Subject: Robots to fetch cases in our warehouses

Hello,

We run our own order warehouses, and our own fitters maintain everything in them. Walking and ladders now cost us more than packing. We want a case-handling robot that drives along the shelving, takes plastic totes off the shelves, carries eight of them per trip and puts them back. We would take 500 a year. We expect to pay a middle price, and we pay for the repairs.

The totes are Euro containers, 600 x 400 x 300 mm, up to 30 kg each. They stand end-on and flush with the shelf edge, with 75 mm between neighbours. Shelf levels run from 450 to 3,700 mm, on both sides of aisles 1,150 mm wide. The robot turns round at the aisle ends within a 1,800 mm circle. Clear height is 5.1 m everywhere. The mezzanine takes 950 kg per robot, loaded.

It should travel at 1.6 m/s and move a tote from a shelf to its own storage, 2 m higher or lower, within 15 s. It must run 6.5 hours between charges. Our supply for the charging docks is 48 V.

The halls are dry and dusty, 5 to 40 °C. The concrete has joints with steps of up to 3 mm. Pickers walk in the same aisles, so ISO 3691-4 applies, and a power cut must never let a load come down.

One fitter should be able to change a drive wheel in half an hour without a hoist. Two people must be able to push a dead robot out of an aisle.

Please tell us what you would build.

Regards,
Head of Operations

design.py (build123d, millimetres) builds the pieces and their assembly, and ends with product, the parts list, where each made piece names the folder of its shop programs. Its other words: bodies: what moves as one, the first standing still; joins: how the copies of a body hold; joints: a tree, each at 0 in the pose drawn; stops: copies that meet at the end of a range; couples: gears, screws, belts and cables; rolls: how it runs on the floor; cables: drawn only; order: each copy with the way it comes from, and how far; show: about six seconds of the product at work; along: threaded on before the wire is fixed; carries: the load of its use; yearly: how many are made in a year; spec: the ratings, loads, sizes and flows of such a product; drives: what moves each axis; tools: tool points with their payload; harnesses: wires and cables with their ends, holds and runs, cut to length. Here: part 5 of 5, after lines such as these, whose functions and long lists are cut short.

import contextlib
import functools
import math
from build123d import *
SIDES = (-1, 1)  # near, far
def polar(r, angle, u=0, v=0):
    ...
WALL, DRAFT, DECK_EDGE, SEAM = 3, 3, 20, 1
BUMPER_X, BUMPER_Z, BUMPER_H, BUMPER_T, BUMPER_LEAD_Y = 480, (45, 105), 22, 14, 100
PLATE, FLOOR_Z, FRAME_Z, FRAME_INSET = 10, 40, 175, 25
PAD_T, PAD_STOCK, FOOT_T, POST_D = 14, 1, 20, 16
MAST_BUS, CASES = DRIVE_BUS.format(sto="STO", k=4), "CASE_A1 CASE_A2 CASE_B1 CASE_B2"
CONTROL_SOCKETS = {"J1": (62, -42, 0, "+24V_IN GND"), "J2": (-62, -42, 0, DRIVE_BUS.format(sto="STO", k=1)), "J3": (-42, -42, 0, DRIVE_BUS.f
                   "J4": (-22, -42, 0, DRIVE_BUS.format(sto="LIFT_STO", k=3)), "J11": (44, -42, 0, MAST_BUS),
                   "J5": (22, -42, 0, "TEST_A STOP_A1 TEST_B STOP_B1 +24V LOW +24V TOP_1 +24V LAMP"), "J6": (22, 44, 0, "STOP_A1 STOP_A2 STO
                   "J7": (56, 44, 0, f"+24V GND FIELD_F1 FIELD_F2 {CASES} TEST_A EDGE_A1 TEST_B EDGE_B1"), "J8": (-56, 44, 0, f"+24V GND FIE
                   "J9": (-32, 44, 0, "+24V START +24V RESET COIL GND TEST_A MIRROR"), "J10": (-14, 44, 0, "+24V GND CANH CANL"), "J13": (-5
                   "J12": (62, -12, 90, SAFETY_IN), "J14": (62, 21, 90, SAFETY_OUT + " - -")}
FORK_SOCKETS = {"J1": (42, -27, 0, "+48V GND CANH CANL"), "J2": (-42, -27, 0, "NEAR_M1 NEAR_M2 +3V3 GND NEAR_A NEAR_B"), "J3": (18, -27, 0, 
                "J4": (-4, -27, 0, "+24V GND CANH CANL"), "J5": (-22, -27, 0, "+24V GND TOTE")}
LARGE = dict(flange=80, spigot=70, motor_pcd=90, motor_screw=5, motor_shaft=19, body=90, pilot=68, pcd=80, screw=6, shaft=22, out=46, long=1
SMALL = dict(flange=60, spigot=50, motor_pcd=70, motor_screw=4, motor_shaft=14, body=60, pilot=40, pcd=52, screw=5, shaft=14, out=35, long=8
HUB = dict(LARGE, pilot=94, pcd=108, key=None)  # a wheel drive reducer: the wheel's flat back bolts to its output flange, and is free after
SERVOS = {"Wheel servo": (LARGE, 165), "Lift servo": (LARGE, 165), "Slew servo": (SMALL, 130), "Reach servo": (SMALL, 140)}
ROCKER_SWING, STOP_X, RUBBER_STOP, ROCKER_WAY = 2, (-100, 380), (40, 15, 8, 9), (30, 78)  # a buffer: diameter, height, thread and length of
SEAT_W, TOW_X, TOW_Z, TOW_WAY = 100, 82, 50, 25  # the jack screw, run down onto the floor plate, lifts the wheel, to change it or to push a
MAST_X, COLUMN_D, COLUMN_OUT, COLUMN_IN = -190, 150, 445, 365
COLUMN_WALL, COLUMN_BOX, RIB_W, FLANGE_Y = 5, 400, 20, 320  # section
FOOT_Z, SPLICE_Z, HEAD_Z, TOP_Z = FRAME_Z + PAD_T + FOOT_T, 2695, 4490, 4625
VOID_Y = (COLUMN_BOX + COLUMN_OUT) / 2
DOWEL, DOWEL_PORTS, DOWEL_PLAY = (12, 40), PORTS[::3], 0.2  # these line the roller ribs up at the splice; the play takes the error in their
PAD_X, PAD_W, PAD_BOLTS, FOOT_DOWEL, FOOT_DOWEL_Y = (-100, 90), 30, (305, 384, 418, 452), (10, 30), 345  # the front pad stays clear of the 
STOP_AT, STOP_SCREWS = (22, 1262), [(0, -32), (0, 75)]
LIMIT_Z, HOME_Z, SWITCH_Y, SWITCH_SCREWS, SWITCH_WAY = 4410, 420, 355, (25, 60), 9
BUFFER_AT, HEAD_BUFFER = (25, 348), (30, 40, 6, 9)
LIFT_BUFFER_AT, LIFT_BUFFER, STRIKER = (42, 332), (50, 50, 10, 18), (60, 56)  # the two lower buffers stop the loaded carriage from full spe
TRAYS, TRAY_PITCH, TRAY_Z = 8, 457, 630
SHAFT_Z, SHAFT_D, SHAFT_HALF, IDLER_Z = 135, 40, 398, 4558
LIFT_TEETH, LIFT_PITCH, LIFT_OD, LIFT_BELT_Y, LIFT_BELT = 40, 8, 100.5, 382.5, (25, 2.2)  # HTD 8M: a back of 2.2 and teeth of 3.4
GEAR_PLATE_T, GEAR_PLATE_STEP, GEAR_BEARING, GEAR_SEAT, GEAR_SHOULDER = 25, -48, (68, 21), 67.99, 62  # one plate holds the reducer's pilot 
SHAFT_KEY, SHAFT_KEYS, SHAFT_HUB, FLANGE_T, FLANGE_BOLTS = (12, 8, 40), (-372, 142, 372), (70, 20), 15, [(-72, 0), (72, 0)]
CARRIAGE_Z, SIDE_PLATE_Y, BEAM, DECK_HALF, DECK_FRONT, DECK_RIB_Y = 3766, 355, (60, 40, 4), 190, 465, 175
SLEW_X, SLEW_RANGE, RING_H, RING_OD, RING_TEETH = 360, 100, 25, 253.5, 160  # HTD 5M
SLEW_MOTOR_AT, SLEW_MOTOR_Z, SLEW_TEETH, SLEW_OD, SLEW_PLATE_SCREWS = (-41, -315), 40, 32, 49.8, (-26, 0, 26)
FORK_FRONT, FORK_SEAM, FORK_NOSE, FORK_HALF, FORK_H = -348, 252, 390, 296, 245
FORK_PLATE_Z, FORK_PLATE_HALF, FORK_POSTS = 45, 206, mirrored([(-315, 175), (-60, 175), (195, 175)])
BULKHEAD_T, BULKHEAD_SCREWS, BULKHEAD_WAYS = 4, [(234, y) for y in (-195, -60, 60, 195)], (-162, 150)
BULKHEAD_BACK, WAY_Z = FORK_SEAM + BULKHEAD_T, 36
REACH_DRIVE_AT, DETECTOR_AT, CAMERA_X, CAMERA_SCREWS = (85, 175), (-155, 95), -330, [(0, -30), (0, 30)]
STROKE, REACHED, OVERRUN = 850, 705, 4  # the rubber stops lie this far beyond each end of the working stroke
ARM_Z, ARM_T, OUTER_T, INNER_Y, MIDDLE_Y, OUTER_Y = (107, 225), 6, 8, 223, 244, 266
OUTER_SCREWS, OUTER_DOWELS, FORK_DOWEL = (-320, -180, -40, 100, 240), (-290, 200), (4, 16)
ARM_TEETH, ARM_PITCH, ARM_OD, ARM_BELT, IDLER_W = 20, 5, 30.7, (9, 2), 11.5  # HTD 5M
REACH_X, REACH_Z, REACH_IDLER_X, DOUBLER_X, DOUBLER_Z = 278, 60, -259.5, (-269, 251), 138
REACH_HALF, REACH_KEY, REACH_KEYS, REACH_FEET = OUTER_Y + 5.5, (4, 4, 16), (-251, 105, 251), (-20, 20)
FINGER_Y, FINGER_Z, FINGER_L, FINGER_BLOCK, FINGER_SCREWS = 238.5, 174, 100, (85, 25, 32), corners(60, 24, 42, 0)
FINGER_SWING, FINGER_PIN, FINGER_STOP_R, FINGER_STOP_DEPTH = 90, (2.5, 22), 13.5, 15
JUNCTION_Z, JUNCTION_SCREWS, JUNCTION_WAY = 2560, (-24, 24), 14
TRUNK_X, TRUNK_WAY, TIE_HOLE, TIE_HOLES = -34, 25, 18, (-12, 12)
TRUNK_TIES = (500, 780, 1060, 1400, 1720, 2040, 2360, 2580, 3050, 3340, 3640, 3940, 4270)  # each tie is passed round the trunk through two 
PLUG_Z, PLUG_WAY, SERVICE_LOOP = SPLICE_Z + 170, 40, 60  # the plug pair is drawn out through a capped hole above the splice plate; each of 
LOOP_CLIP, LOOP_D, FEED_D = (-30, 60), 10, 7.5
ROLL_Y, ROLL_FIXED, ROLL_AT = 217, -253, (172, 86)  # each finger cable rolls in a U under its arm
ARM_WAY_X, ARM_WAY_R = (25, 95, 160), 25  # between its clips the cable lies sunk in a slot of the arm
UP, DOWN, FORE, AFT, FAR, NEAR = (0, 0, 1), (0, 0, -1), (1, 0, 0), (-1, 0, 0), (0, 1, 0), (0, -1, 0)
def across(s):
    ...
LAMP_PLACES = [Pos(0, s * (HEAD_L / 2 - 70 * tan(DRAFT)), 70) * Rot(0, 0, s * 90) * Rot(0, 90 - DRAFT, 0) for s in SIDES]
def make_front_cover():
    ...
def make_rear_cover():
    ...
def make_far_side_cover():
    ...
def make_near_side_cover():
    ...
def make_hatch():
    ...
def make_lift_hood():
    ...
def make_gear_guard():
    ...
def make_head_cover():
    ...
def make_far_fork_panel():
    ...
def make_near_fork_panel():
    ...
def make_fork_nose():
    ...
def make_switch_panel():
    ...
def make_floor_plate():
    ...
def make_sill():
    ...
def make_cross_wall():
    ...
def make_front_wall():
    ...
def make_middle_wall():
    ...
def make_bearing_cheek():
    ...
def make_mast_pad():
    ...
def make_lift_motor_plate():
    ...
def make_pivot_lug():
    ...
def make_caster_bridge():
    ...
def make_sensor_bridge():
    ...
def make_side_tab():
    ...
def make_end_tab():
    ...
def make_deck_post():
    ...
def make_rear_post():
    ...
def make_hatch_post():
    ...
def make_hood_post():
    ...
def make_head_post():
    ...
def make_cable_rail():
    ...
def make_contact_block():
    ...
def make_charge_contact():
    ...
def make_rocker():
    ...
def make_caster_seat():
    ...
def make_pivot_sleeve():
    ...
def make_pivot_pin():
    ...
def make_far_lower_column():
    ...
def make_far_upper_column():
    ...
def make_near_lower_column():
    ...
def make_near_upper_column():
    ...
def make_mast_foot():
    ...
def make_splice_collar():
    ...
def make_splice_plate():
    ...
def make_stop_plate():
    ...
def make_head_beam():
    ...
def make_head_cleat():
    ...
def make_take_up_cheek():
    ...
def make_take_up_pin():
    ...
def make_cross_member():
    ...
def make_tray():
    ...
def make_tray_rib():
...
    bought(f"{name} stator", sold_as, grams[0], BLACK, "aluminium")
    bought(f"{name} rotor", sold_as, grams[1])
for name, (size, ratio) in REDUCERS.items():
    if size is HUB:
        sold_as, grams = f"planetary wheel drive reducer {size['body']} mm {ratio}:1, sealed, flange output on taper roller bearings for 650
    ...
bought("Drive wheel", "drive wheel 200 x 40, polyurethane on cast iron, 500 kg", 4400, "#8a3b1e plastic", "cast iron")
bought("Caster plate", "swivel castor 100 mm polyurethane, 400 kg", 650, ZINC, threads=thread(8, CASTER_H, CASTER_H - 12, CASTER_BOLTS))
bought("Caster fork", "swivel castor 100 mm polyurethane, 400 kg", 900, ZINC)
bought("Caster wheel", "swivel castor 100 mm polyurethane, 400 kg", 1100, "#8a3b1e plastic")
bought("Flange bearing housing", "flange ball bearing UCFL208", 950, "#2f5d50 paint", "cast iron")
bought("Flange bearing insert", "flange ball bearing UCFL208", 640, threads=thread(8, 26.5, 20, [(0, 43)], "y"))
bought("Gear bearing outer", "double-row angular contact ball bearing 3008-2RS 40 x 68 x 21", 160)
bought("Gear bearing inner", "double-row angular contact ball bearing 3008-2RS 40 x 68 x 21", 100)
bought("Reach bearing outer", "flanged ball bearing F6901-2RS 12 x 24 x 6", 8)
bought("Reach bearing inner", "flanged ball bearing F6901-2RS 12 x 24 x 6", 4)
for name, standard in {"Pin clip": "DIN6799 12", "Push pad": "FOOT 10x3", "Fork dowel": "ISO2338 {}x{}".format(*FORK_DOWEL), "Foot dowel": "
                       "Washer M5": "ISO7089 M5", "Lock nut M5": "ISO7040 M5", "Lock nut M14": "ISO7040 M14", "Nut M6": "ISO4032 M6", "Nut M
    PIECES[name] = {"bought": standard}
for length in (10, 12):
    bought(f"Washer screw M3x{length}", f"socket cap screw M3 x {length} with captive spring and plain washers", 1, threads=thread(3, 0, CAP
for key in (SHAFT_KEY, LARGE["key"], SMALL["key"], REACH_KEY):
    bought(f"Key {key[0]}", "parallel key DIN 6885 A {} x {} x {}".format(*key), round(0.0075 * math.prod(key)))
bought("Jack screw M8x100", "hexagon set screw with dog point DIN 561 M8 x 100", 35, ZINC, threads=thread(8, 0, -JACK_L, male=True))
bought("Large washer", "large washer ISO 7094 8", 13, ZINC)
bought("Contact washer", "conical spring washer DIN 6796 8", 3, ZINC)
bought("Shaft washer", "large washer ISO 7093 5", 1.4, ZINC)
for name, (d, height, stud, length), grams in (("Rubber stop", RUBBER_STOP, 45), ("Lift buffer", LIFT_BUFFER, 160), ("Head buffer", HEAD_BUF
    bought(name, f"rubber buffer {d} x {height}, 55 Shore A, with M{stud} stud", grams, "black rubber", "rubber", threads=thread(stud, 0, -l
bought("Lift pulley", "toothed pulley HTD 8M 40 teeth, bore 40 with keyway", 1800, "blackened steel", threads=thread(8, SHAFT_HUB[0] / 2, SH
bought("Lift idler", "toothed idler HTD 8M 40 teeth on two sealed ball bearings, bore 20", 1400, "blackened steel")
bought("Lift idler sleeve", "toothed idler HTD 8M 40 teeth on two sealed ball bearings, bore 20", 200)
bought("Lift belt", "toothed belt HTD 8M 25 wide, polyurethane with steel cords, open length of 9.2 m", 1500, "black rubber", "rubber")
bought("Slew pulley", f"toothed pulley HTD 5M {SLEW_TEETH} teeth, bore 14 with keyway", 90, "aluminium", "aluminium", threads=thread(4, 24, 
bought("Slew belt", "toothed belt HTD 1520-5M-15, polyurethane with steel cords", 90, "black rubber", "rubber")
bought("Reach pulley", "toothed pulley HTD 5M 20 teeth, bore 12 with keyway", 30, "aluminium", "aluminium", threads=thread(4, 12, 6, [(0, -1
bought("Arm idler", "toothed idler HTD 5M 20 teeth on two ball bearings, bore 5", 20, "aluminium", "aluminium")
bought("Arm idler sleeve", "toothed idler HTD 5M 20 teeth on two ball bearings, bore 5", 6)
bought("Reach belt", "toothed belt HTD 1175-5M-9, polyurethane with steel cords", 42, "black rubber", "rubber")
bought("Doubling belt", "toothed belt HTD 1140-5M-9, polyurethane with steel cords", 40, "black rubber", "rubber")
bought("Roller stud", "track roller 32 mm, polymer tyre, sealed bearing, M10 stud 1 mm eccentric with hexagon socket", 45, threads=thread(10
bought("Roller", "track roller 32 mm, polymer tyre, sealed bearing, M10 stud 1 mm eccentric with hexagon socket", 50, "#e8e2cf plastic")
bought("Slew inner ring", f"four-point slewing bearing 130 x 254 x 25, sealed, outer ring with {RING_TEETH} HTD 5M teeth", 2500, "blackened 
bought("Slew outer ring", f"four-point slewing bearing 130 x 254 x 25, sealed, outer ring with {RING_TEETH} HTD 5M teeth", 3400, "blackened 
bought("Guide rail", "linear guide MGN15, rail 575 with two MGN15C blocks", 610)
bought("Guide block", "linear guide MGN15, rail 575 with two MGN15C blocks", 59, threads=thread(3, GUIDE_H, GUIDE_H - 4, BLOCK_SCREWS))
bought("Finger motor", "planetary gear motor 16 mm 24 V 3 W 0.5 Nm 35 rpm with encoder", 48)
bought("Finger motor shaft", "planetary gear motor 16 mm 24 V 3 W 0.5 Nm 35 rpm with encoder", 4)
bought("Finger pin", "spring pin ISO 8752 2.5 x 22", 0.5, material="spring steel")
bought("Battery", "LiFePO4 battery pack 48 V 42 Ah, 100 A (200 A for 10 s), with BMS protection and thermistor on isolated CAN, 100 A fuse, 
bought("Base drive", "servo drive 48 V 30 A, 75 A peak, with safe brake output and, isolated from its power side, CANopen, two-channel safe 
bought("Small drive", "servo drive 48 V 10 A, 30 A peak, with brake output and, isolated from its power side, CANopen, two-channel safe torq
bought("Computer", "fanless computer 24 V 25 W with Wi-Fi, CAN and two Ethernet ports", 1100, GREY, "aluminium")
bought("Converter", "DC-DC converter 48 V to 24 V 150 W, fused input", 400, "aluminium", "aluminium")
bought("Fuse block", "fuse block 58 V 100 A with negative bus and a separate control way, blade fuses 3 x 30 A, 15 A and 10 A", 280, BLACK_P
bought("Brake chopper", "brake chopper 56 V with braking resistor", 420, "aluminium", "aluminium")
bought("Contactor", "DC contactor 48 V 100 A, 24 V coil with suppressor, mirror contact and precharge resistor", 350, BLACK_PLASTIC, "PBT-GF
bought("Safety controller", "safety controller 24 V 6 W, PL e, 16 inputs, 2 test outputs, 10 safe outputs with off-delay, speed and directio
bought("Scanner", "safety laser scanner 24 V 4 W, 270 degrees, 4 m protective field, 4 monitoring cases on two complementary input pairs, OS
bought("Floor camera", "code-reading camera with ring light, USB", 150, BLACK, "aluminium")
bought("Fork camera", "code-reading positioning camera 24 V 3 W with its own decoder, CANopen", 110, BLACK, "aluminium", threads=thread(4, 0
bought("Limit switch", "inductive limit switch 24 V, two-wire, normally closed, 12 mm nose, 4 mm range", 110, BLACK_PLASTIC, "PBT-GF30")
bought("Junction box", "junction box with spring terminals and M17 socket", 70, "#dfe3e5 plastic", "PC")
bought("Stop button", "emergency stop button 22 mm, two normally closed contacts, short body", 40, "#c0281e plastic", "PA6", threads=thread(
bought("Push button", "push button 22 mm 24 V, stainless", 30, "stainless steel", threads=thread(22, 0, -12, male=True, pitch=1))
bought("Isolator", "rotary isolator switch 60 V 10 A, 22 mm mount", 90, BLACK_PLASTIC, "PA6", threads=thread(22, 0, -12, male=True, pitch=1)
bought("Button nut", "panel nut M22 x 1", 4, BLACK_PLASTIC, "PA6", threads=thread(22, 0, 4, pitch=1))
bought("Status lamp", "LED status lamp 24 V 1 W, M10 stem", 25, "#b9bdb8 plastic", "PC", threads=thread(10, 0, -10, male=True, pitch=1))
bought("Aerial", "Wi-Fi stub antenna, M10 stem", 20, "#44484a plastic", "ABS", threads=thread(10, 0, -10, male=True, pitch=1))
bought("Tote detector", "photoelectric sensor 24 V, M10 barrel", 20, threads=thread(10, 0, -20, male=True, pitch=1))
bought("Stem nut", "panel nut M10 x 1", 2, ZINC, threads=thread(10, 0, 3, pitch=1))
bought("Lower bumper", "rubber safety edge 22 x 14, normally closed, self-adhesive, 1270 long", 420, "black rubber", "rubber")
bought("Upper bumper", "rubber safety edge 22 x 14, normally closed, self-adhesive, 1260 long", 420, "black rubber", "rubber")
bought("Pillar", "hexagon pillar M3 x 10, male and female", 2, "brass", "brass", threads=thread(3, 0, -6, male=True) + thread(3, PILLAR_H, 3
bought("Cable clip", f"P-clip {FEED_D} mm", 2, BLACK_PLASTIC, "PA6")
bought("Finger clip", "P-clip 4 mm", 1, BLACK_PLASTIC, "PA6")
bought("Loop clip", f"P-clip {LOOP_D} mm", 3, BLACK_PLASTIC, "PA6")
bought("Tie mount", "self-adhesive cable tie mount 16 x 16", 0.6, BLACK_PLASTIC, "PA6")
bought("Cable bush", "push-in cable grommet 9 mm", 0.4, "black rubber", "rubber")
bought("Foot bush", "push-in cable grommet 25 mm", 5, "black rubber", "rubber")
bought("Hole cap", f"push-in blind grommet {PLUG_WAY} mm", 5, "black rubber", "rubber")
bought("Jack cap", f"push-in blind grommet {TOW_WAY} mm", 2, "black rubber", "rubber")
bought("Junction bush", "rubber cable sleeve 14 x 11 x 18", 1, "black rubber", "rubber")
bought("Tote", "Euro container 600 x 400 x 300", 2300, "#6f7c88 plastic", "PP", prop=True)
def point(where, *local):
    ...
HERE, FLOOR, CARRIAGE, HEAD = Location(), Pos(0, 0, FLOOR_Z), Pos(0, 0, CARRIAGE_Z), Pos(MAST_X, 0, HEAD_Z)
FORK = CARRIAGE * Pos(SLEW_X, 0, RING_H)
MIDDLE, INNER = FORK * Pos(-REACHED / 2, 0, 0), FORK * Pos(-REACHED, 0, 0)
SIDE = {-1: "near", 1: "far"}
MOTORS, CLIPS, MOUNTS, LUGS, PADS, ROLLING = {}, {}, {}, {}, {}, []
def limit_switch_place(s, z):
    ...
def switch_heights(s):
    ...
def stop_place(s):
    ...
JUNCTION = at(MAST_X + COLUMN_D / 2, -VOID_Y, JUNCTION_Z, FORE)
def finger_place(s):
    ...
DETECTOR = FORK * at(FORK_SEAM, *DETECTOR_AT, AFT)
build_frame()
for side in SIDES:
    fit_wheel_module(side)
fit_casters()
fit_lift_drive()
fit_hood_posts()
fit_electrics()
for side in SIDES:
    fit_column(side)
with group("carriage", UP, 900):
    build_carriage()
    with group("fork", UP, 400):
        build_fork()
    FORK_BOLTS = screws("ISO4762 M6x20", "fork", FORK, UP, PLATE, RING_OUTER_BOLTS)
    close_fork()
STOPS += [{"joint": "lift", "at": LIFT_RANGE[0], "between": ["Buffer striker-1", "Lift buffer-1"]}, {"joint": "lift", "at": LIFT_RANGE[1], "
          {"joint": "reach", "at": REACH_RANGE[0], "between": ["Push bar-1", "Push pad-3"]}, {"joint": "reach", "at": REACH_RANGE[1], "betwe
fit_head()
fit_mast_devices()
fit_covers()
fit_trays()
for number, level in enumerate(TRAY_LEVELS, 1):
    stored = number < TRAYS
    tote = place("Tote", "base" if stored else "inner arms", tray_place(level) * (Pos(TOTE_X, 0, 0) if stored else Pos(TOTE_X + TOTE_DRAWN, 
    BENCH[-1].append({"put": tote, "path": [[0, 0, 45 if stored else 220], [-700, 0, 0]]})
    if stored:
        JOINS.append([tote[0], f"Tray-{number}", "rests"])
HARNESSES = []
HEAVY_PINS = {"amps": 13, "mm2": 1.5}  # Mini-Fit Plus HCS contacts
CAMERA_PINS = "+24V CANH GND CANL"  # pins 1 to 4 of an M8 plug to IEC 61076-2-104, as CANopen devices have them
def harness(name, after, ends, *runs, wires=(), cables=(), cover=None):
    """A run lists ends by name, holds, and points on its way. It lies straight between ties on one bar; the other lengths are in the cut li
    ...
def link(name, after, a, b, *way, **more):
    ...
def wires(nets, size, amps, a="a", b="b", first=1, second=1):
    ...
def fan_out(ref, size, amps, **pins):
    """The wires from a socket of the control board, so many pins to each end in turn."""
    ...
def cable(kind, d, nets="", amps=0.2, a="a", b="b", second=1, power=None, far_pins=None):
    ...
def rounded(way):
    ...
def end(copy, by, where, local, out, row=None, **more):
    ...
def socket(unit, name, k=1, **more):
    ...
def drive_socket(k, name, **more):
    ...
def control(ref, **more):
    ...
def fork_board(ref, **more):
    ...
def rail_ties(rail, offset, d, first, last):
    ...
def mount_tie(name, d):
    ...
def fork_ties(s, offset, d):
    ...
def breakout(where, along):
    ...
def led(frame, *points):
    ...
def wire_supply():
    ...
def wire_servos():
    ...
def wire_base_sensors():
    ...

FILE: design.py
def wire_column(s):
    """Tied up the box of each length before it is stood up, with branches to two limit switches, the stop button and the lamp, and a plug pair above the splice; the near one also feeds the junction box.
    The lower lead is led out of the upper length's hand hole as the two are put together; the plugs are mated outside and pushed back with their loops."""
    k, x, near, name = SIDES.index(s) + 1, MAST_X + TRUNK_X, s < 0, SIDE[s].title()
    ref, (low_z, top_z) = "J5" if near else "J6", switch_heights(s)
    on_wall = lambda z, d: [x, s * (COLUMN_BOX + COLUMN_WALL + d / 2), z]
    ties = lambda z0, z1, d: [{"tie": f"{name} {'upper' if z > SPLICE_Z else 'lower'} column-1", "at": on_wall(z, d), "along": UP} for z in TRUNK_TIES if z0 < z < z1]
    low = breakout([x, s * VOID_Y, low_z - 35], UP)
    stop, box, top = (breakout(on_wall(z, 16), UP) for z in (STOP_AT[1] - 110, JUNCTION_Z - 110, top_z - 50))

    def switch(n, z):
        face = Pos(limit_switch_place(s, z).position)
        return end(f"Limit switch-{2 * k - 1 + n}", "spring", face, (-14, s * 28, 0), across(s), UP, pitch=1.6), led(face, (22, s * (VOID_Y - SWITCH_Y), 0), (-2, s * (VOID_Y - SWITCH_Y), 0), (-17, s * 52, 0))

    (low_end, low_way), (top_end, top_way) = switch(0, low_z), switch(1, top_z)
    splice = {"by": "Micro-Fit 2x2", "at": on_wall(PLUG_Z, 20), "row": FORE}

    def service_loop(z):
        turn = [polar(SERVICE_LOOP / 2, 180 - 60 * n, x + SERVICE_LOOP / 2, z) for n in range(7)]
        return [[u, s * (COLUMN_BOX + 9 + 2 * n), v] for n, (u, v) in enumerate(map(rounded, turn))]

    ends = {"board": control(ref, fitted_in_place=True), "low": low_end, "splice": splice | {"out": DOWN, "mates": f"{name} head.splice"},
            "stop": end(f"Stop button-{k}", "spring", Pos(stop_place(s).position), (0, -s * 13, -11), DOWN, FORE, pitch=2.5)}
    foot = [[-255, s * 274, 193], [-282, s * 278, 170], [-286, s * 300, 159], [-284, s * 385, 120], [-240, s * 425, 135], [x, s * VOID_Y, 190]]
    if near:
        ends |= {"bus": control("J11", keyed="label"), "fuses": socket("Fuse block", "mast", keyed="label"), "box": end("Junction box-1", "spring", JUNCTION, (0, 0, 0), DOWN, FAR, pitch=1)}
        riser, feed = breakout([352, -15, 150], UP), breakout([235, -185, 192], FAR)
        runs = [["bus", riser], ["board", riser, [330, -55, 195], [255, -125, 192], feed], ["fuses", [210, -115, 160], feed], [box, [MAST_X + 35, -VOID_Y, JUNCTION_Z], "box"],
                [feed, [215, -252, 214], *rail_ties("near", -10, 10.4, 150, -215), *foot, low, *ties(0, STOP_AT[1], 10), stop, *ties(STOP_AT[1], JUNCTION_Z, 9.6), box, *ties(JUNCTION_Z, SPLICE_Z, 4), *service_loop(PLUG_Z - 100), "splice"]]
    else:
        runs = [["board", [335, 120, 165], [290, 245, 200], *rail_ties("far", 10, 6.2, 200, -220), *foot, low, *ties(0, STOP_AT[1], 5.6), stop, *ties(STOP_AT[1], SPLICE_Z, 4), *service_loop(PLUG_Z - 100), "splice"]]
    harness(f"{name} column", f"{name} lower column-1", ends, *runs, [low, *low_way, "low"], [stop, "stop"], wires=fan_out(ref, "AWG24", 0.05, stop=4, low=2, splice=4) + near * wires("+48V GND", "2.5 mm2", 10, "fuses", "box"),
            cables=near * cable("6x0.14 screened cable", 4.2, MAST_BUS, 0.05, a="bus", b="box", second=3), cover="braid")
    nets = CONTROL_SOCKETS[ref][3].split()
    harness(f"{name} head", f"{name} upper column-1", {"splice": splice | {"out": UP, "mates": f"{name} column.splice"}, "top": top_end, "lamp": end(f"Status lamp-{k}", "JST PH 2", HEAD * LAMP_PLACES[k - 1], (0, 0, -10), DOWN, FAR)},
            ["splice", *service_loop(PLUG_Z + 90), *ties(SPLICE_Z, HEAD_Z, 4), top], [top, *top_way, "top"], [top, mount_tie(f"{SIDE[s]} head", 3.4) | {"after": "Lift belt-2"}, [MAST_X - 40, s * 422, HEAD_Z + 70], "lamp"],
            wires=wires(" ".join(nets[6:8]), "AWG24", 0.05, "splice", "top") + wires(" ".join(nets[8:]), "AWG24", 0.05, "splice", "lamp", 3), cover="braid")


def wire_fork():
    after, bus = "Fork camera-1", wires("+48V GND", "1.5 mm2 flex", 10) + wires(MAST_BUS, "AWG24 flex", 0.05, first=3, second=3)
    link("Hanging loop", "Junction box-1", end("Junction box-1", "M17", Pos(JUNCTION.position), (13, 0, -35), DOWN), drive_socket(1, "in", keyed="coded housing", **HEAVY_PINS),
         [-104, -423, 2300], [-104, -424, 2120], [-81, -421, 2063], [-24, -412, 2040], [33, -403, 2063], [56, -398, 2120], [50, -392, 2400], [18, -382, 2850], [-12, -372, 3300], [-28, -367, 3650], CLIPS["loop"],
         cables=cable("8x0.25 robot cable, twisted pairs", 8.3, "+48V GND " + MAST_BUS, 10, power="1.5 mm2"), cover="spiral")
    link("Fork feed", FORK_BOLTS[-1], drive_socket(1, "through", keyed="coded housing", **HEAVY_PINS), drive_socket(2, "in", keyed="coded housing", fitted_in_place=True, **HEAVY_PINS),
         *led(CARRIAGE, (5, -392, 75), (58, -405, 28), (72, -380, -16), (72, -350, -24)), CLIPS["beam 1"], CLIPS["beam 2"], *led(CARRIAGE, (BEAM[0] + 14, -DECK_RIB_Y, -24), (135, -40, -20)), CLIPS["deck"],
         *led(FORK, (-35, 0, -36), (15, 0, 0), (70, 0, 18)), CLIPS["fork"], *led(FORK, (195, 45, 24), (195, 120, 30), (FORK_SEAM, 160, WAY_Z)),
         mount_tie("nose", FEED_D), *led(FORK, (328, 170, 28), (332, 180, 70), (290, 190, 105)), mount_tie("fork feed", FEED_D), wires=bus, cover="braid")
    link("Fork board feed", after, drive_socket(2, "through", keyed="coded housing", **HEAVY_PINS), fork_board("J1"), *led(FORK, (295, 170, 205), (310, 120, 215), (325, 20, 200), (318, -24, 150)),
         wires=wires("+48V GND", "AWG16 silicone", 0.5) + wires("CANH CANL", "AWG22", 0.05, first=3, second=3), cover="twisted")
    link("Tote detector", after, fork_board("J5"), end("Tote detector-1", "lead", DETECTOR, (0, 0, -28), DOWN), *led(FORK, (318, -125, 112)), cables=cable("3x0.14 cable", 3, "+24V GND TOTE", 0.02))
    link("Fork camera", after, fork_board("J4"), end("Fork camera-1", "M8", FORK, (CAMERA_X, -45, PLATE + 13), NEAR),
         *led(FORK, (335, -100, 135), (335, -152, 100), (310, -154, 45), (FORK_SEAM, -152, WAY_Z)), *fork_ties(-1, 2.4, 4.4), *led(FORK, (-305, -122, 20)), cables=cable("4x0.25 screened cable", 4.2, "+24V GND CANH CANL", far_pins=CAMERA_PINS))
    for k, s in enumerate(SIDES, 1):
        clip, ref = lambda name: CLIPS[f"{SIDE[s]} {name}"], f"J{k + 1}"
        way = led(FORK, (305, -135, 140), (325, -172, 100)) if s < 0 else [*led(FORK, (302, -45, 118), (280, 10, 112)), mount_tie("far finger", 4), *led(FORK, (290, 132, 115), (315, 140, 80))]
        sunk = [{"by": "glue", "on": f"Inner arm-{k}", "at": point(INNER, ARM_WAY_X[1], s * INNER_Y, z), "along": UP} for z in (ROLL_AT[1] + ARM_WAY_R, FINGER_Z - ARM_WAY_R)]  # bedded in sealant that peels out
        link(f"{SIDE[s].title()} finger", CLIPS["fork"]["by"], fork_board(ref, keyed="label", fitted_in_place=True), end(f"Finger motor-{k}", "lead", finger_place(s), (0, 0, -81.5), DOWN),
             *way, *led(FORK, (305, BULKHEAD_WAYS[k - 1] - 10, 42), (FORK_SEAM, BULKHEAD_WAYS[k - 1] - 10, WAY_Z)), *fork_ties(s, 2.4 * s, 4), *led(FORK, (-294, s * 186, 14)),
             clip("fixed"), *led(FORK, (-175, s * ROLL_Y, 14), (-140, s * ROLL_Y, 50), (-175, s * ROLL_Y, 85)), clip("roll"),
             *led(INNER, (125, s * (INNER_Y - 1), ROLL_AT[1]), (102, s * INNER_Y, ROLL_AT[1] + 7)), *sunk, *led(INNER, (88, s * INNER_Y, FINGER_Z - 7), (60, s * (INNER_Y + 2), FINGER_Z)),
             clip("slot"), clip("tip"), cables=cable("6x0.08 robot cable", 3.8, FORK_SOCKETS[ref][3], 0.15))


wire_supply()
wire_servos()
wire_base_sensors()
for side in SIDES:
    wire_column(side)
wire_fork()


def copies(piece, shape):
    return [where * shape for where in PLACES[piece]]


if __name__ == "__main__":
    assembly = Compound(children=[
        *copies("Floor plate", make_floor_plate()),  # Floor plate
        *copies("Cross wall", make_cross_wall()),  # Cross wall

        *copies("Front wall", make_front_wall()),  # Front wall
        *copies("Middle wall", make_middle_wall()),  # Middle wall
        *copies("Lift motor plate", make_lift_motor_plate()),  # Lift motor plate
        *copies("Pivot lug", make_pivot_lug()),  # Pivot lug
        *copies("Bearing cheek", make_bearing_cheek()),  # Bearing cheek
        *copies("Sill", make_sill()),  # Sill
        *copies("Mast pad", make_mast_pad()),  # Mast pad
        *copies("Side tab", make_side_tab()),  # Side tab
        *copies("End tab", make_end_tab()),  # End tab
        *copies("Caster bridge", make_caster_bridge()),  # Caster bridge
        *copies("Sensor bridge", make_sensor_bridge()),  # Sensor bridge
        *copies("Deck post", make_deck_post()),  # Deck post
        *copies("Rear post", make_rear_post()),  # Rear post
        *copies("Hatch post", make_hatch_post()),  # Hatch post
        *copies("Hood post", make_hood_post()),  # Hood post
        *copies("Caster plate", make_caster_plate()),  # Caster plate
        *copies("Caster fork", make_caster_fork()),  # Caster fork
        *copies("Caster wheel", make_caster_wheel()),  # Caster wheel
        *copies("Cap screw M8x16", make_screw("ISO4762 M8x16")),  # Cap screw M8x16
        *copies("Rubber stop", make_buffer(*RUBBER_STOP)),  # Rubber stop
        *copies("Rocker", make_rocker()),  # Rocker
        *copies("Caster seat", make_caster_seat()),  # Caster seat
        *copies("Pivot sleeve", make_pivot_sleeve()),  # Pivot sleeve
        *copies("Wheel reducer case", make_hub_case()),  # Wheel reducer case
        *copies("Wheel reducer input", make_reducer_input(HUB)),  # Wheel reducer input
        *copies("Wheel reducer output", make_hub_output()),  # Wheel reducer output
        *copies("Key 6", make_key(*LARGE["key"])),  # Key 6
        *copies("Wheel servo stator", make_servo_stator(*SERVOS["Wheel servo"])),  # Wheel servo stator
        *copies("Wheel servo rotor", make_servo_rotor(*SERVOS["Wheel servo"])),  # Wheel servo rotor
        *copies("Lift servo stator", make_servo_stator(*SERVOS["Lift servo"])),  # Lift servo stator
        *copies("Lift servo rotor", make_servo_rotor(*SERVOS["Lift servo"])),  # Lift servo rotor
        *copies("Cap screw M5x16", make_screw("ISO4762 M5x16")),  # Cap screw M5x16
        *copies("Cap screw M6x30", make_screw("ISO4762 M6x30")),  # Cap screw M6x30
        *copies("Pivot pin", make_pivot_pin()),  # Pivot pin
        *copies("Pin clip", make_circlip(23, 12, 1.3, 10.2)),  # Pin clip
        *copies("Drive wheel", make_drive_wheel()),  # Drive wheel
        *copies("Cap screw M6x20", make_screw("ISO4762 M6x20")),  # Cap screw M6x20
        *copies("Lift shaft", make_lift_shaft()),  # Lift shaft
        *copies("Gear bearing outer", make_gear_bearing_ring()),  # Gear bearing outer
        *copies("Gear bearing inner", make_inner_ring(SHAFT_D, 50, 58, GEAR_BEARING[1])),  # Gear bearing inner
        *copies("Key 12", make_key(*SHAFT_KEY)),  # Key 12
        *copies("Lift gear", make_lift_gear()),  # Lift gear
        *copies("Set screw M8x12", make_screw("ISO4026 M8x12")),  # Set screw M8x12
        *copies("Flange bearing housing", make_flange_housing()),  # Flange bearing housing
        *copies("Flange bearing insert", make_flange_insert()),  # Flange bearing insert
        *copies("Set screw M8x8", make_screw("ISO4026 M8x8")),  # Set screw M8x8
        *copies("Lift pulley", make_pulley(LIFT_OD, LIFT_BELT[0], (106, 2), SHAFT_D, SHAFT_HUB, SHAFT_KEY, (8, -25))),  # Lift pulley
        *copies("Cap screw M14x45", make_screw("ISO4762 M14x45")),  # Cap screw M14x45
        *copies("Lock nut M14", make_nut(14, 21, 12.8, 17)),  # Lock nut M14
        *copies("Lift reducer case", make_reducer_case(LARGE)),  # Lift reducer case
        *copies("Lift reducer input", make_reducer_input(LARGE)),  # Lift reducer input
        *copies("Lift reducer output", make_reducer_output(LARGE)),  # Lift reducer output
        *copies("Lift pinion", make_lift_pinion()),  # Lift pinion
        *copies("Large washer", make_ring(28, 9, 3)),  # Large washer
        *copies("Battery", make_unit("Battery")),  # Battery
        *copies("Cap screw M8x12", make_screw("ISO4762 M8x12")),  # Cap screw M8x12
        *copies("Base drive", make_unit("Base drive", fins=True)),  # Base drive
        *copies("Cap screw M4x12", make_screw("ISO4762 M4x12")),  # Cap screw M4x12
        *copies("Computer", make_unit("Computer", fins=True)),  # Computer
        *copies("Converter", make_unit("Converter", fins=True)),  # Converter
        *copies("Fuse block", make_unit("Fuse block")),  # Fuse block
        *copies("Brake chopper", make_unit("Brake chopper", fins=True)),  # Brake chopper
        *copies("Contactor", make_unit("Contactor")),  # Contactor
        *copies("Safety controller", make_unit("Safety controller")),  # Safety controller
        *copies("Pillar", make_pillar()),  # Pillar
        *copies("Control board", make_control_board()),  # Control board
        *copies("Cap screw M3x6", make_screw("ISO4762 M3x6")),  # Cap screw M3x6
        *copies("Contact block", make_contact_block()),  # Contact block
        *copies("Charge contact", make_charge_contact()),  # Charge contact
        *copies("Cap screw M5x35", make_screw("ISO4762 M5x35")),  # Cap screw M5x35
        *copies("Contact washer", make_ring(18, 8.4, 2)),  # Contact washer
        *copies("Button screw M6x25", make_screw("ISO7380 M6x25")),  # Button screw M6x25
        *copies("Scanner", make_scanner()),  # Scanner
        *copies("Cap screw M4x8", make_screw("ISO4762 M4x8")),  # Cap screw M4x8
        *copies("Floor camera", make_floor_camera()),  # Floor camera
        *copies("Cable rail", make_cable_rail()),  # Cable rail
        *copies("Button screw M5x10", make_screw("ISO7380 M5x10")),  # Button screw M5x10
        *copies("Tie mount", make_tie_mount()),  # Tie mount
        *copies("Near lower column", make_near_lower_column()),  # Near lower column
        *copies("Mast foot", make_mast_foot()),  # Mast foot
        *copies("Cap screw M10x45", make_screw("ISO4762 M10x45")),  # Cap screw M10x45
        *copies("Splice plate", make_splice_plate()),  # Splice plate
        *copies("Splice collar", make_splice_collar()),  # Splice collar
        *copies("Button screw M8x20", make_screw("ISO7380 M8x20")),  # Button screw M8x20
        *copies("Splice dowel", make_dowel(*DOWEL)),  # Splice dowel
        *copies("Near upper column", make_near_upper_column()),  # Near upper column
        *copies("Limit switch", make_limit_switch()),  # Limit switch
        *copies("Cable bush", make_cable_bush(SWITCH_WAY, 6.5, COLUMN_WALL)),  # Cable bush
        *copies("Foot bush", make_cable_bush(TRUNK_WAY, 21, FOOT_T + 2)),  # Foot bush
        *copies("Junction bush", make_ring(JUNCTION_WAY + 0.4, 11, 18)),  # Junction bush
        *copies("Foot dowel", make_dowel(*FOOT_DOWEL)),  # Foot dowel
        *copies("Cap screw M12x35", make_screw("ISO4762 M12x35")),  # Cap screw M12x35
        *copies("Lift buffer", make_buffer(*LIFT_BUFFER)),  # Lift buffer
        *copies("Head buffer", make_buffer(*HEAD_BUFFER)),  # Head buffer
        *copies("Buffer striker", make_buffer_striker()),  # Buffer striker
        *copies("Hole cap", make_hole_cap(PLUG_WAY, COLUMN_WALL)),  # Hole cap
        *copies("Jack cap", make_hole_cap(TOW_WAY, WALL)),  # Jack cap
        *copies("Far lower column", make_far_lower_column()),  # Far lower column
        *copies("Far upper column", make_far_upper_column()),  # Far upper column
        *copies("Carriage beam", make_carriage_beam()),  # Carriage beam
        *copies("Carriage deck", make_carriage_deck()),  # Carriage deck
        *copies("Carriage rib", make_carriage_rib()),  # Carriage rib
        *copies("Near carriage side", make_near_carriage_side()),  # Near carriage side
        *copies("Far carriage side", make_far_carriage_side()),  # Far carriage side
        *copies("Roller stud", make_roller_stud()),  # Roller stud
        *copies("Roller", make_roller()),  # Roller
        *copies("Nut M10", make_nut(10, 16, 8.4)),  # Nut M10
        *copies("Thrust bracket", make_thrust_bracket()),  # Thrust bracket
        *copies("Cap screw M6x25", make_screw("ISO4762 M6x25")),  # Cap screw M6x25
        *copies("Slew reducer case", make_reducer_case(SMALL)),  # Slew reducer case
        *copies("Slew reducer input", make_reducer_input(SMALL)),  # Slew reducer input
        *copies("Slew reducer output", make_reducer_output(SMALL)),  # Slew reducer output
        *copies("Key 5", make_key(*SMALL["key"])),  # Key 5
        *copies("Slew servo stator", make_servo_stator(*SERVOS["Slew servo"])),  # Slew servo stator
        *copies("Slew servo rotor", make_servo_rotor(*SERVOS["Slew servo"])),  # Slew servo rotor
        *copies("Cap screw M4x16", make_screw("ISO4762 M4x16")),  # Cap screw M4x16
        *copies("Slew motor plate", make_slew_motor_plate()),  # Slew motor plate
        *copies("Cap screw M5x20", make_screw("ISO4762 M5x20")),  # Cap screw M5x20
        *copies("Slew pulley", make_pulley(SLEW_OD, 15, (56, 1), SMALL["shaft"], None, SMALL["key"], (4, 0))),  # Slew pulley
        *copies("Set screw M4x16", make_screw("ISO4026 M4x16")),  # Set screw M4x16
        *copies("Washer M5", make_ring(10, 5.3, 1)),  # Washer M5
        *copies("Slew inner ring", make_slew_inner_ring()),  # Slew inner ring
        *copies("Slew outer ring", make_slew_outer_ring()),  # Slew outer ring
        *copies("Slew belt", make_belt(RING_OD, SLEW_OD, math.dist(SLEW_MOTOR_AT, (SLEW_X, 0)), 15, 2)),  # Slew belt
        *copies("Small drive", make_small_drive()),  # Small drive
        *copies("Loop clip", make_cable_clip(LOOP_D)),  # Loop clip
        *copies("Button screw M4x6", make_screw("ISO7380 M4x6")),  # Button screw M4x6
        *copies("Cable clip", make_cable_clip(FEED_D)),  # Cable clip
        *copies("Slew stop", make_slew_stop()),  # Slew stop
        *copies("Cap screw M8x20", make_screw("ISO4762 M8x20")),  # Cap screw M8x20
        *copies("Fork frame", make_fork_frame()),  # Fork frame
        *copies("Push bar", make_push_bar()),  # Push bar
        *copies("Inner arm", make_inner_arm()),  # Inner arm
        *copies("Fork dowel", make_dowel(*FORK_DOWEL)),  # Fork dowel
        *copies("Guide rail", make_guide_rail()),  # Guide rail
        *copies("Guide block", make_guide_block()),  # Guide block
        *copies("Cap screw M3x10", make_screw("ISO4762 M3x10")),  # Cap screw M3x10
        *copies("Belt clamp", make_belt_clamp()),  # Belt clamp
        *copies("Button screw M4x16", make_screw("ISO7380 M4x16")),  # Button screw M4x16
        *copies("Finger clip", make_cable_clip(4)),  # Finger clip
        *copies("Trough wall", make_trough_wall()),  # Trough wall
        *copies("Arm fender", make_arm_fender()),  # Arm fender
        *copies("Finger block", make_finger_block()),  # Finger block
        *copies("Finger motor", make_finger_motor()),  # Finger motor
        *copies("Finger motor shaft", make_finger_motor_shaft()),  # Finger motor shaft
        *copies("Finger shaft", make_finger_shaft()),  # Finger shaft
        *copies("Set screw M3x5", make_screw("ISO4026 M3x5")),  # Set screw M3x5
        *copies("Set screw M4x4", make_screw("ISO4026 M4x4")),  # Set screw M4x4
        *copies("Finger", make_finger()),  # Finger
        *copies("Finger pin", make_ring(FINGER_PIN[0], 1.5, FINGER_PIN[1])),  # Finger pin
        *copies("Button screw M3x12", make_screw("ISO7380 M3x12")),  # Button screw M3x12
        *copies("Middle arm", make_middle_arm()),  # Middle arm
        *copies("Arm idler sleeve", make_idler_sleeve(10, 5.1, IDLER_W, 0.4)),  # Arm idler sleeve
        *copies("Arm idler", make_pulley(ARM_OD, ARM_BELT[0], (36, 0.6), 10)),  # Arm idler
        *copies("Button screw M5x25", make_screw("ISO7380 M5x25")),  # Button screw M5x25
        *copies("Lock nut M5", make_nut(5, 8, 4.7, 6.2)),  # Lock nut M5
        *copies("Doubling belt", make_belt(ARM_OD, ARM_OD, DOUBLER_X[1] - DOUBLER_X[0], *ARM_BELT)),  # Doubling belt
        *copies("Belt anchor", make_belt_anchor()),  # Belt anchor
        *copies("Reach belt", make_belt(ARM_OD, ARM_OD, REACH_X - REACH_IDLER_X, *ARM_BELT)),  # Reach belt
        *copies("Washer screw M3x10", make_washer_screw(10)),  # Washer screw M3x10
        *copies("Outer arm", make_outer_arm()),  # Outer arm
        *copies("Button screw M5x30", make_screw("ISO7380 M5x30")),  # Button screw M5x30
        *copies("Reach bearing outer", make_flanged_outer_ring()),  # Reach bearing outer
        *copies("Reach bearing inner", make_inner_ring(12, 16, 19, 6)),  # Reach bearing inner
        *copies("Washer screw M3x12", make_washer_screw(12)),  # Washer screw M3x12
        *copies("Reach shaft", make_reach_shaft()),  # Reach shaft
        *copies("Reach motor plate", make_reach_motor_plate()),  # Reach motor plate
        *copies("Key 4", make_key(*REACH_KEY)),  # Key 4
        *copies("Reach gear", make_reach_gear()),  # Reach gear
        *copies("Set screw M4x6", make_screw("ISO4026 M4x6")),  # Set screw M4x6
        *copies("Reach pulley", make_pulley(ARM_OD, ARM_BELT[0], (36, 0.6), 12, (24, 12), REACH_KEY, (4, -11))),  # Reach pulley
        *copies("Shaft washer", make_ring(15, 5.3, 1.2)),  # Shaft washer
        *copies("Button screw M4x20", make_screw("ISO7380 M4x20")),  # Button screw M4x20
        *copies("Reach reducer case", make_reducer_case(SMALL)),  # Reach reducer case
        *copies("Reach reducer input", make_reducer_input(SMALL)),  # Reach reducer input
        *copies("Reach reducer output", make_reducer_output(SMALL)),  # Reach reducer output
        *copies("Reach servo stator", make_servo_stator(*SERVOS["Reach servo"])),  # Reach servo stator
        *copies("Reach servo rotor", make_servo_rotor(*SERVOS["Reach servo"])),  # Reach servo rotor
        *copies("Button screw M5x20", make_screw("ISO7380 M5x20")),  # Button screw M5x20
        *copies("Reach pinion", make_reach_pinion()),  # Reach pinion
        *copies("Bulkhead", make_bulkhead()),  # Bulkhead
        *copies("Fork board", make_fork_board()),  # Fork board
        *copies("Button screw M4x8", make_screw("ISO7380 M4x8")),  # Button screw M4x8
        *copies("Tote detector", make_panel_device(10, 28, [(14, 0), (14, 2)])),  # Tote detector
        *copies("Stem nut", make_nut(10, 14, 3)),  # Stem nut
        *copies("Push pad", make_push_pad()),  # Push pad
        *copies("Fork post", make_fork_post()),  # Fork post
        *copies("Fork camera", make_fork_camera()),  # Fork camera
        *copies("Fork plate", make_fork_plate()),  # Fork plate
        *copies("Countersunk screw M3x10", make_screw("ISO10642 M3x10")),  # Countersunk screw M3x10
        *copies("Near fork panel", make_near_fork_panel()),  # Near fork panel
        *copies("Button screw M4x12", make_screw("ISO7380 M4x12")),  # Button screw M4x12
        *copies("Far fork panel", make_far_fork_panel()),  # Far fork panel
        *copies("Fork nose", make_fork_nose()),  # Fork nose
        *copies("Head beam", make_head_beam()),  # Head beam
        *copies("Head post", make_head_post()),  # Head post
        *copies("Head cleat", make_head_cleat()),  # Head cleat
        *copies("Take-up cheek", make_take_up_cheek()),  # Take-up cheek
        *copies("Cap screw M10x30", make_screw("ISO4762 M10x30")),  # Cap screw M10x30
        *copies("Lift idler sleeve", make_idler_sleeve(42, 20, 33.8, 1.8)),  # Lift idler sleeve
        *copies("Lift idler", make_pulley(LIFT_OD, LIFT_BELT[0], (106, 2), 42)),  # Lift idler
        *copies("Take-up pin", make_take_up_pin()),  # Take-up pin
        *copies("Jack screw M8x100", make_jack_screw()),  # Jack screw M8x100
        *copies("Nut M8", make_nut(8, 13, 6.8)),  # Nut M8
        *copies("Lift belt", make_belt(LIFT_OD, LIFT_OD, IDLER_Z - SHAFT_Z, *LIFT_BELT)),  # Lift belt
        *copies("Lift anchor", make_lift_anchor()),  # Lift anchor
        *copies("Lift jaw", make_lift_jaw()),  # Lift jaw
        *copies("Anchor strap", make_anchor_strap()),  # Anchor strap
        *copies("Anchor lug", make_anchor_lug()),  # Anchor lug
        *copies("Cap screw M6x35", make_screw("ISO4762 M6x35")),  # Cap screw M6x35
        *copies("Nut M6", make_nut(6, 10, 5.2)),  # Nut M6
        *copies("Set screw M6x40", make_screw("ISO4026 M6x40")),  # Set screw M6x40
        *copies("Head cover", make_head_cover()),  # Head cover
        *copies("Status lamp", make_panel_device(10, 10, [(44, 0), (44, 10, 5)])),  # Status lamp
        *copies("Stop plate", make_stop_plate()),  # Stop plate
        *copies("Stop button", make_panel_device(22, 18, [(30, 0), (30, 8), (20, 8), (20, 15), (40, 15), (40, 27, 4)])),  # Stop button
        *copies("Button nut", make_nut(22, 26, 4)),  # Button nut
        *copies("Junction box", make_junction_box()),  # Junction box
        *copies("Cap screw M4x10", make_screw("ISO4762 M4x10")),  # Cap screw M4x10
        *copies("Front cover", make_front_cover()),  # Front cover
        *copies("Lower bumper", make_bumper(BUMPER_Z[0])),  # Lower bumper
        *copies("Upper bumper", make_bumper(BUMPER_Z[1])),  # Upper bumper
        *copies("Aerial", make_panel_device(10, 10, [(22, 0), (22, 5), (16, 7), (14, 30, 3)])),  # Aerial
        *copies("Rear cover", make_rear_cover()),  # Rear cover
        *copies("Insert", make_insert()),  # Insert
        *copies("Switch panel", make_switch_panel()),  # Switch panel
        *copies("Push button", make_panel_device(22, 25, [(25, 0), (25, 3, 1)])),  # Push button
        *copies("Isolator", make_isolator()),  # Isolator
        *copies("Button screw M3x6", make_screw("ISO7380 M3x6")),  # Button screw M3x6
        *copies("Near side cover", make_near_side_cover()),  # Near side cover
        *copies("Far side cover", make_far_side_cover()),  # Far side cover
        *copies("Hatch", make_hatch()),  # Hatch
        *copies("Lift hood", make_lift_hood()),  # Lift hood
        *copies("Gear guard", make_gear_guard()),  # Gear guard
        *copies("Cross member", make_cross_member()),  # Cross member
        *copies("Tray rib", make_tray_rib()),  # Tray rib
        *copies("Tray", make_tray()),  # Tray
        *copies("Cap screw M6x12", make_screw("ISO4762 M6x12")),  # Cap screw M6x12
        *copies("Tote", make_tote()),  # Tote
    ])

product = {
    "name": "Case-handling robot with eight trays",
    "yearly": 500,
    "pieces": PIECES,
    "bodies": BODIES,
    "joins": JOINS,
    "joints": JOINTS,
    "stops": STOPS,
    "couples": COUPLES,
    "cables": CORDS,
    "drives": DRIVES,
    "tools": [{"on": "Fork plate-1", "at": point(FORK, -60, 0, FORK_PLATE_Z), "payload_kg": 30}],
    "rolls": {"along": FORE, "wheels": ROLLING},
    "carries": [{"on": [f"Tray-{k + 1}"], "newtons": 300} for k in range(TRAYS)] + [{"on": ["Fork plate-1"], "newtons": 300}],
    "harnesses": HARNESSES,
    "order": BENCH[0],
    "show": [{"move": {"reach": -REACHED}, "seconds": 1.2},
             {"move": {"roll": 900, "lift": -4 * TRAY_PITCH}, "seconds": 3.7},
             {"move": {"slew": 90}, "seconds": 1.2},
             {"move": {"reach": STROKE - REACHED}, "seconds": 1.2},
             {"move": {"near finger": 90, "far finger": 90}, "seconds": 0.5}],
    "spec": {"grams": 500000, "size": [1600, 1000, TOP_Z], "volts": 48, "run_hours": 6.5},
}
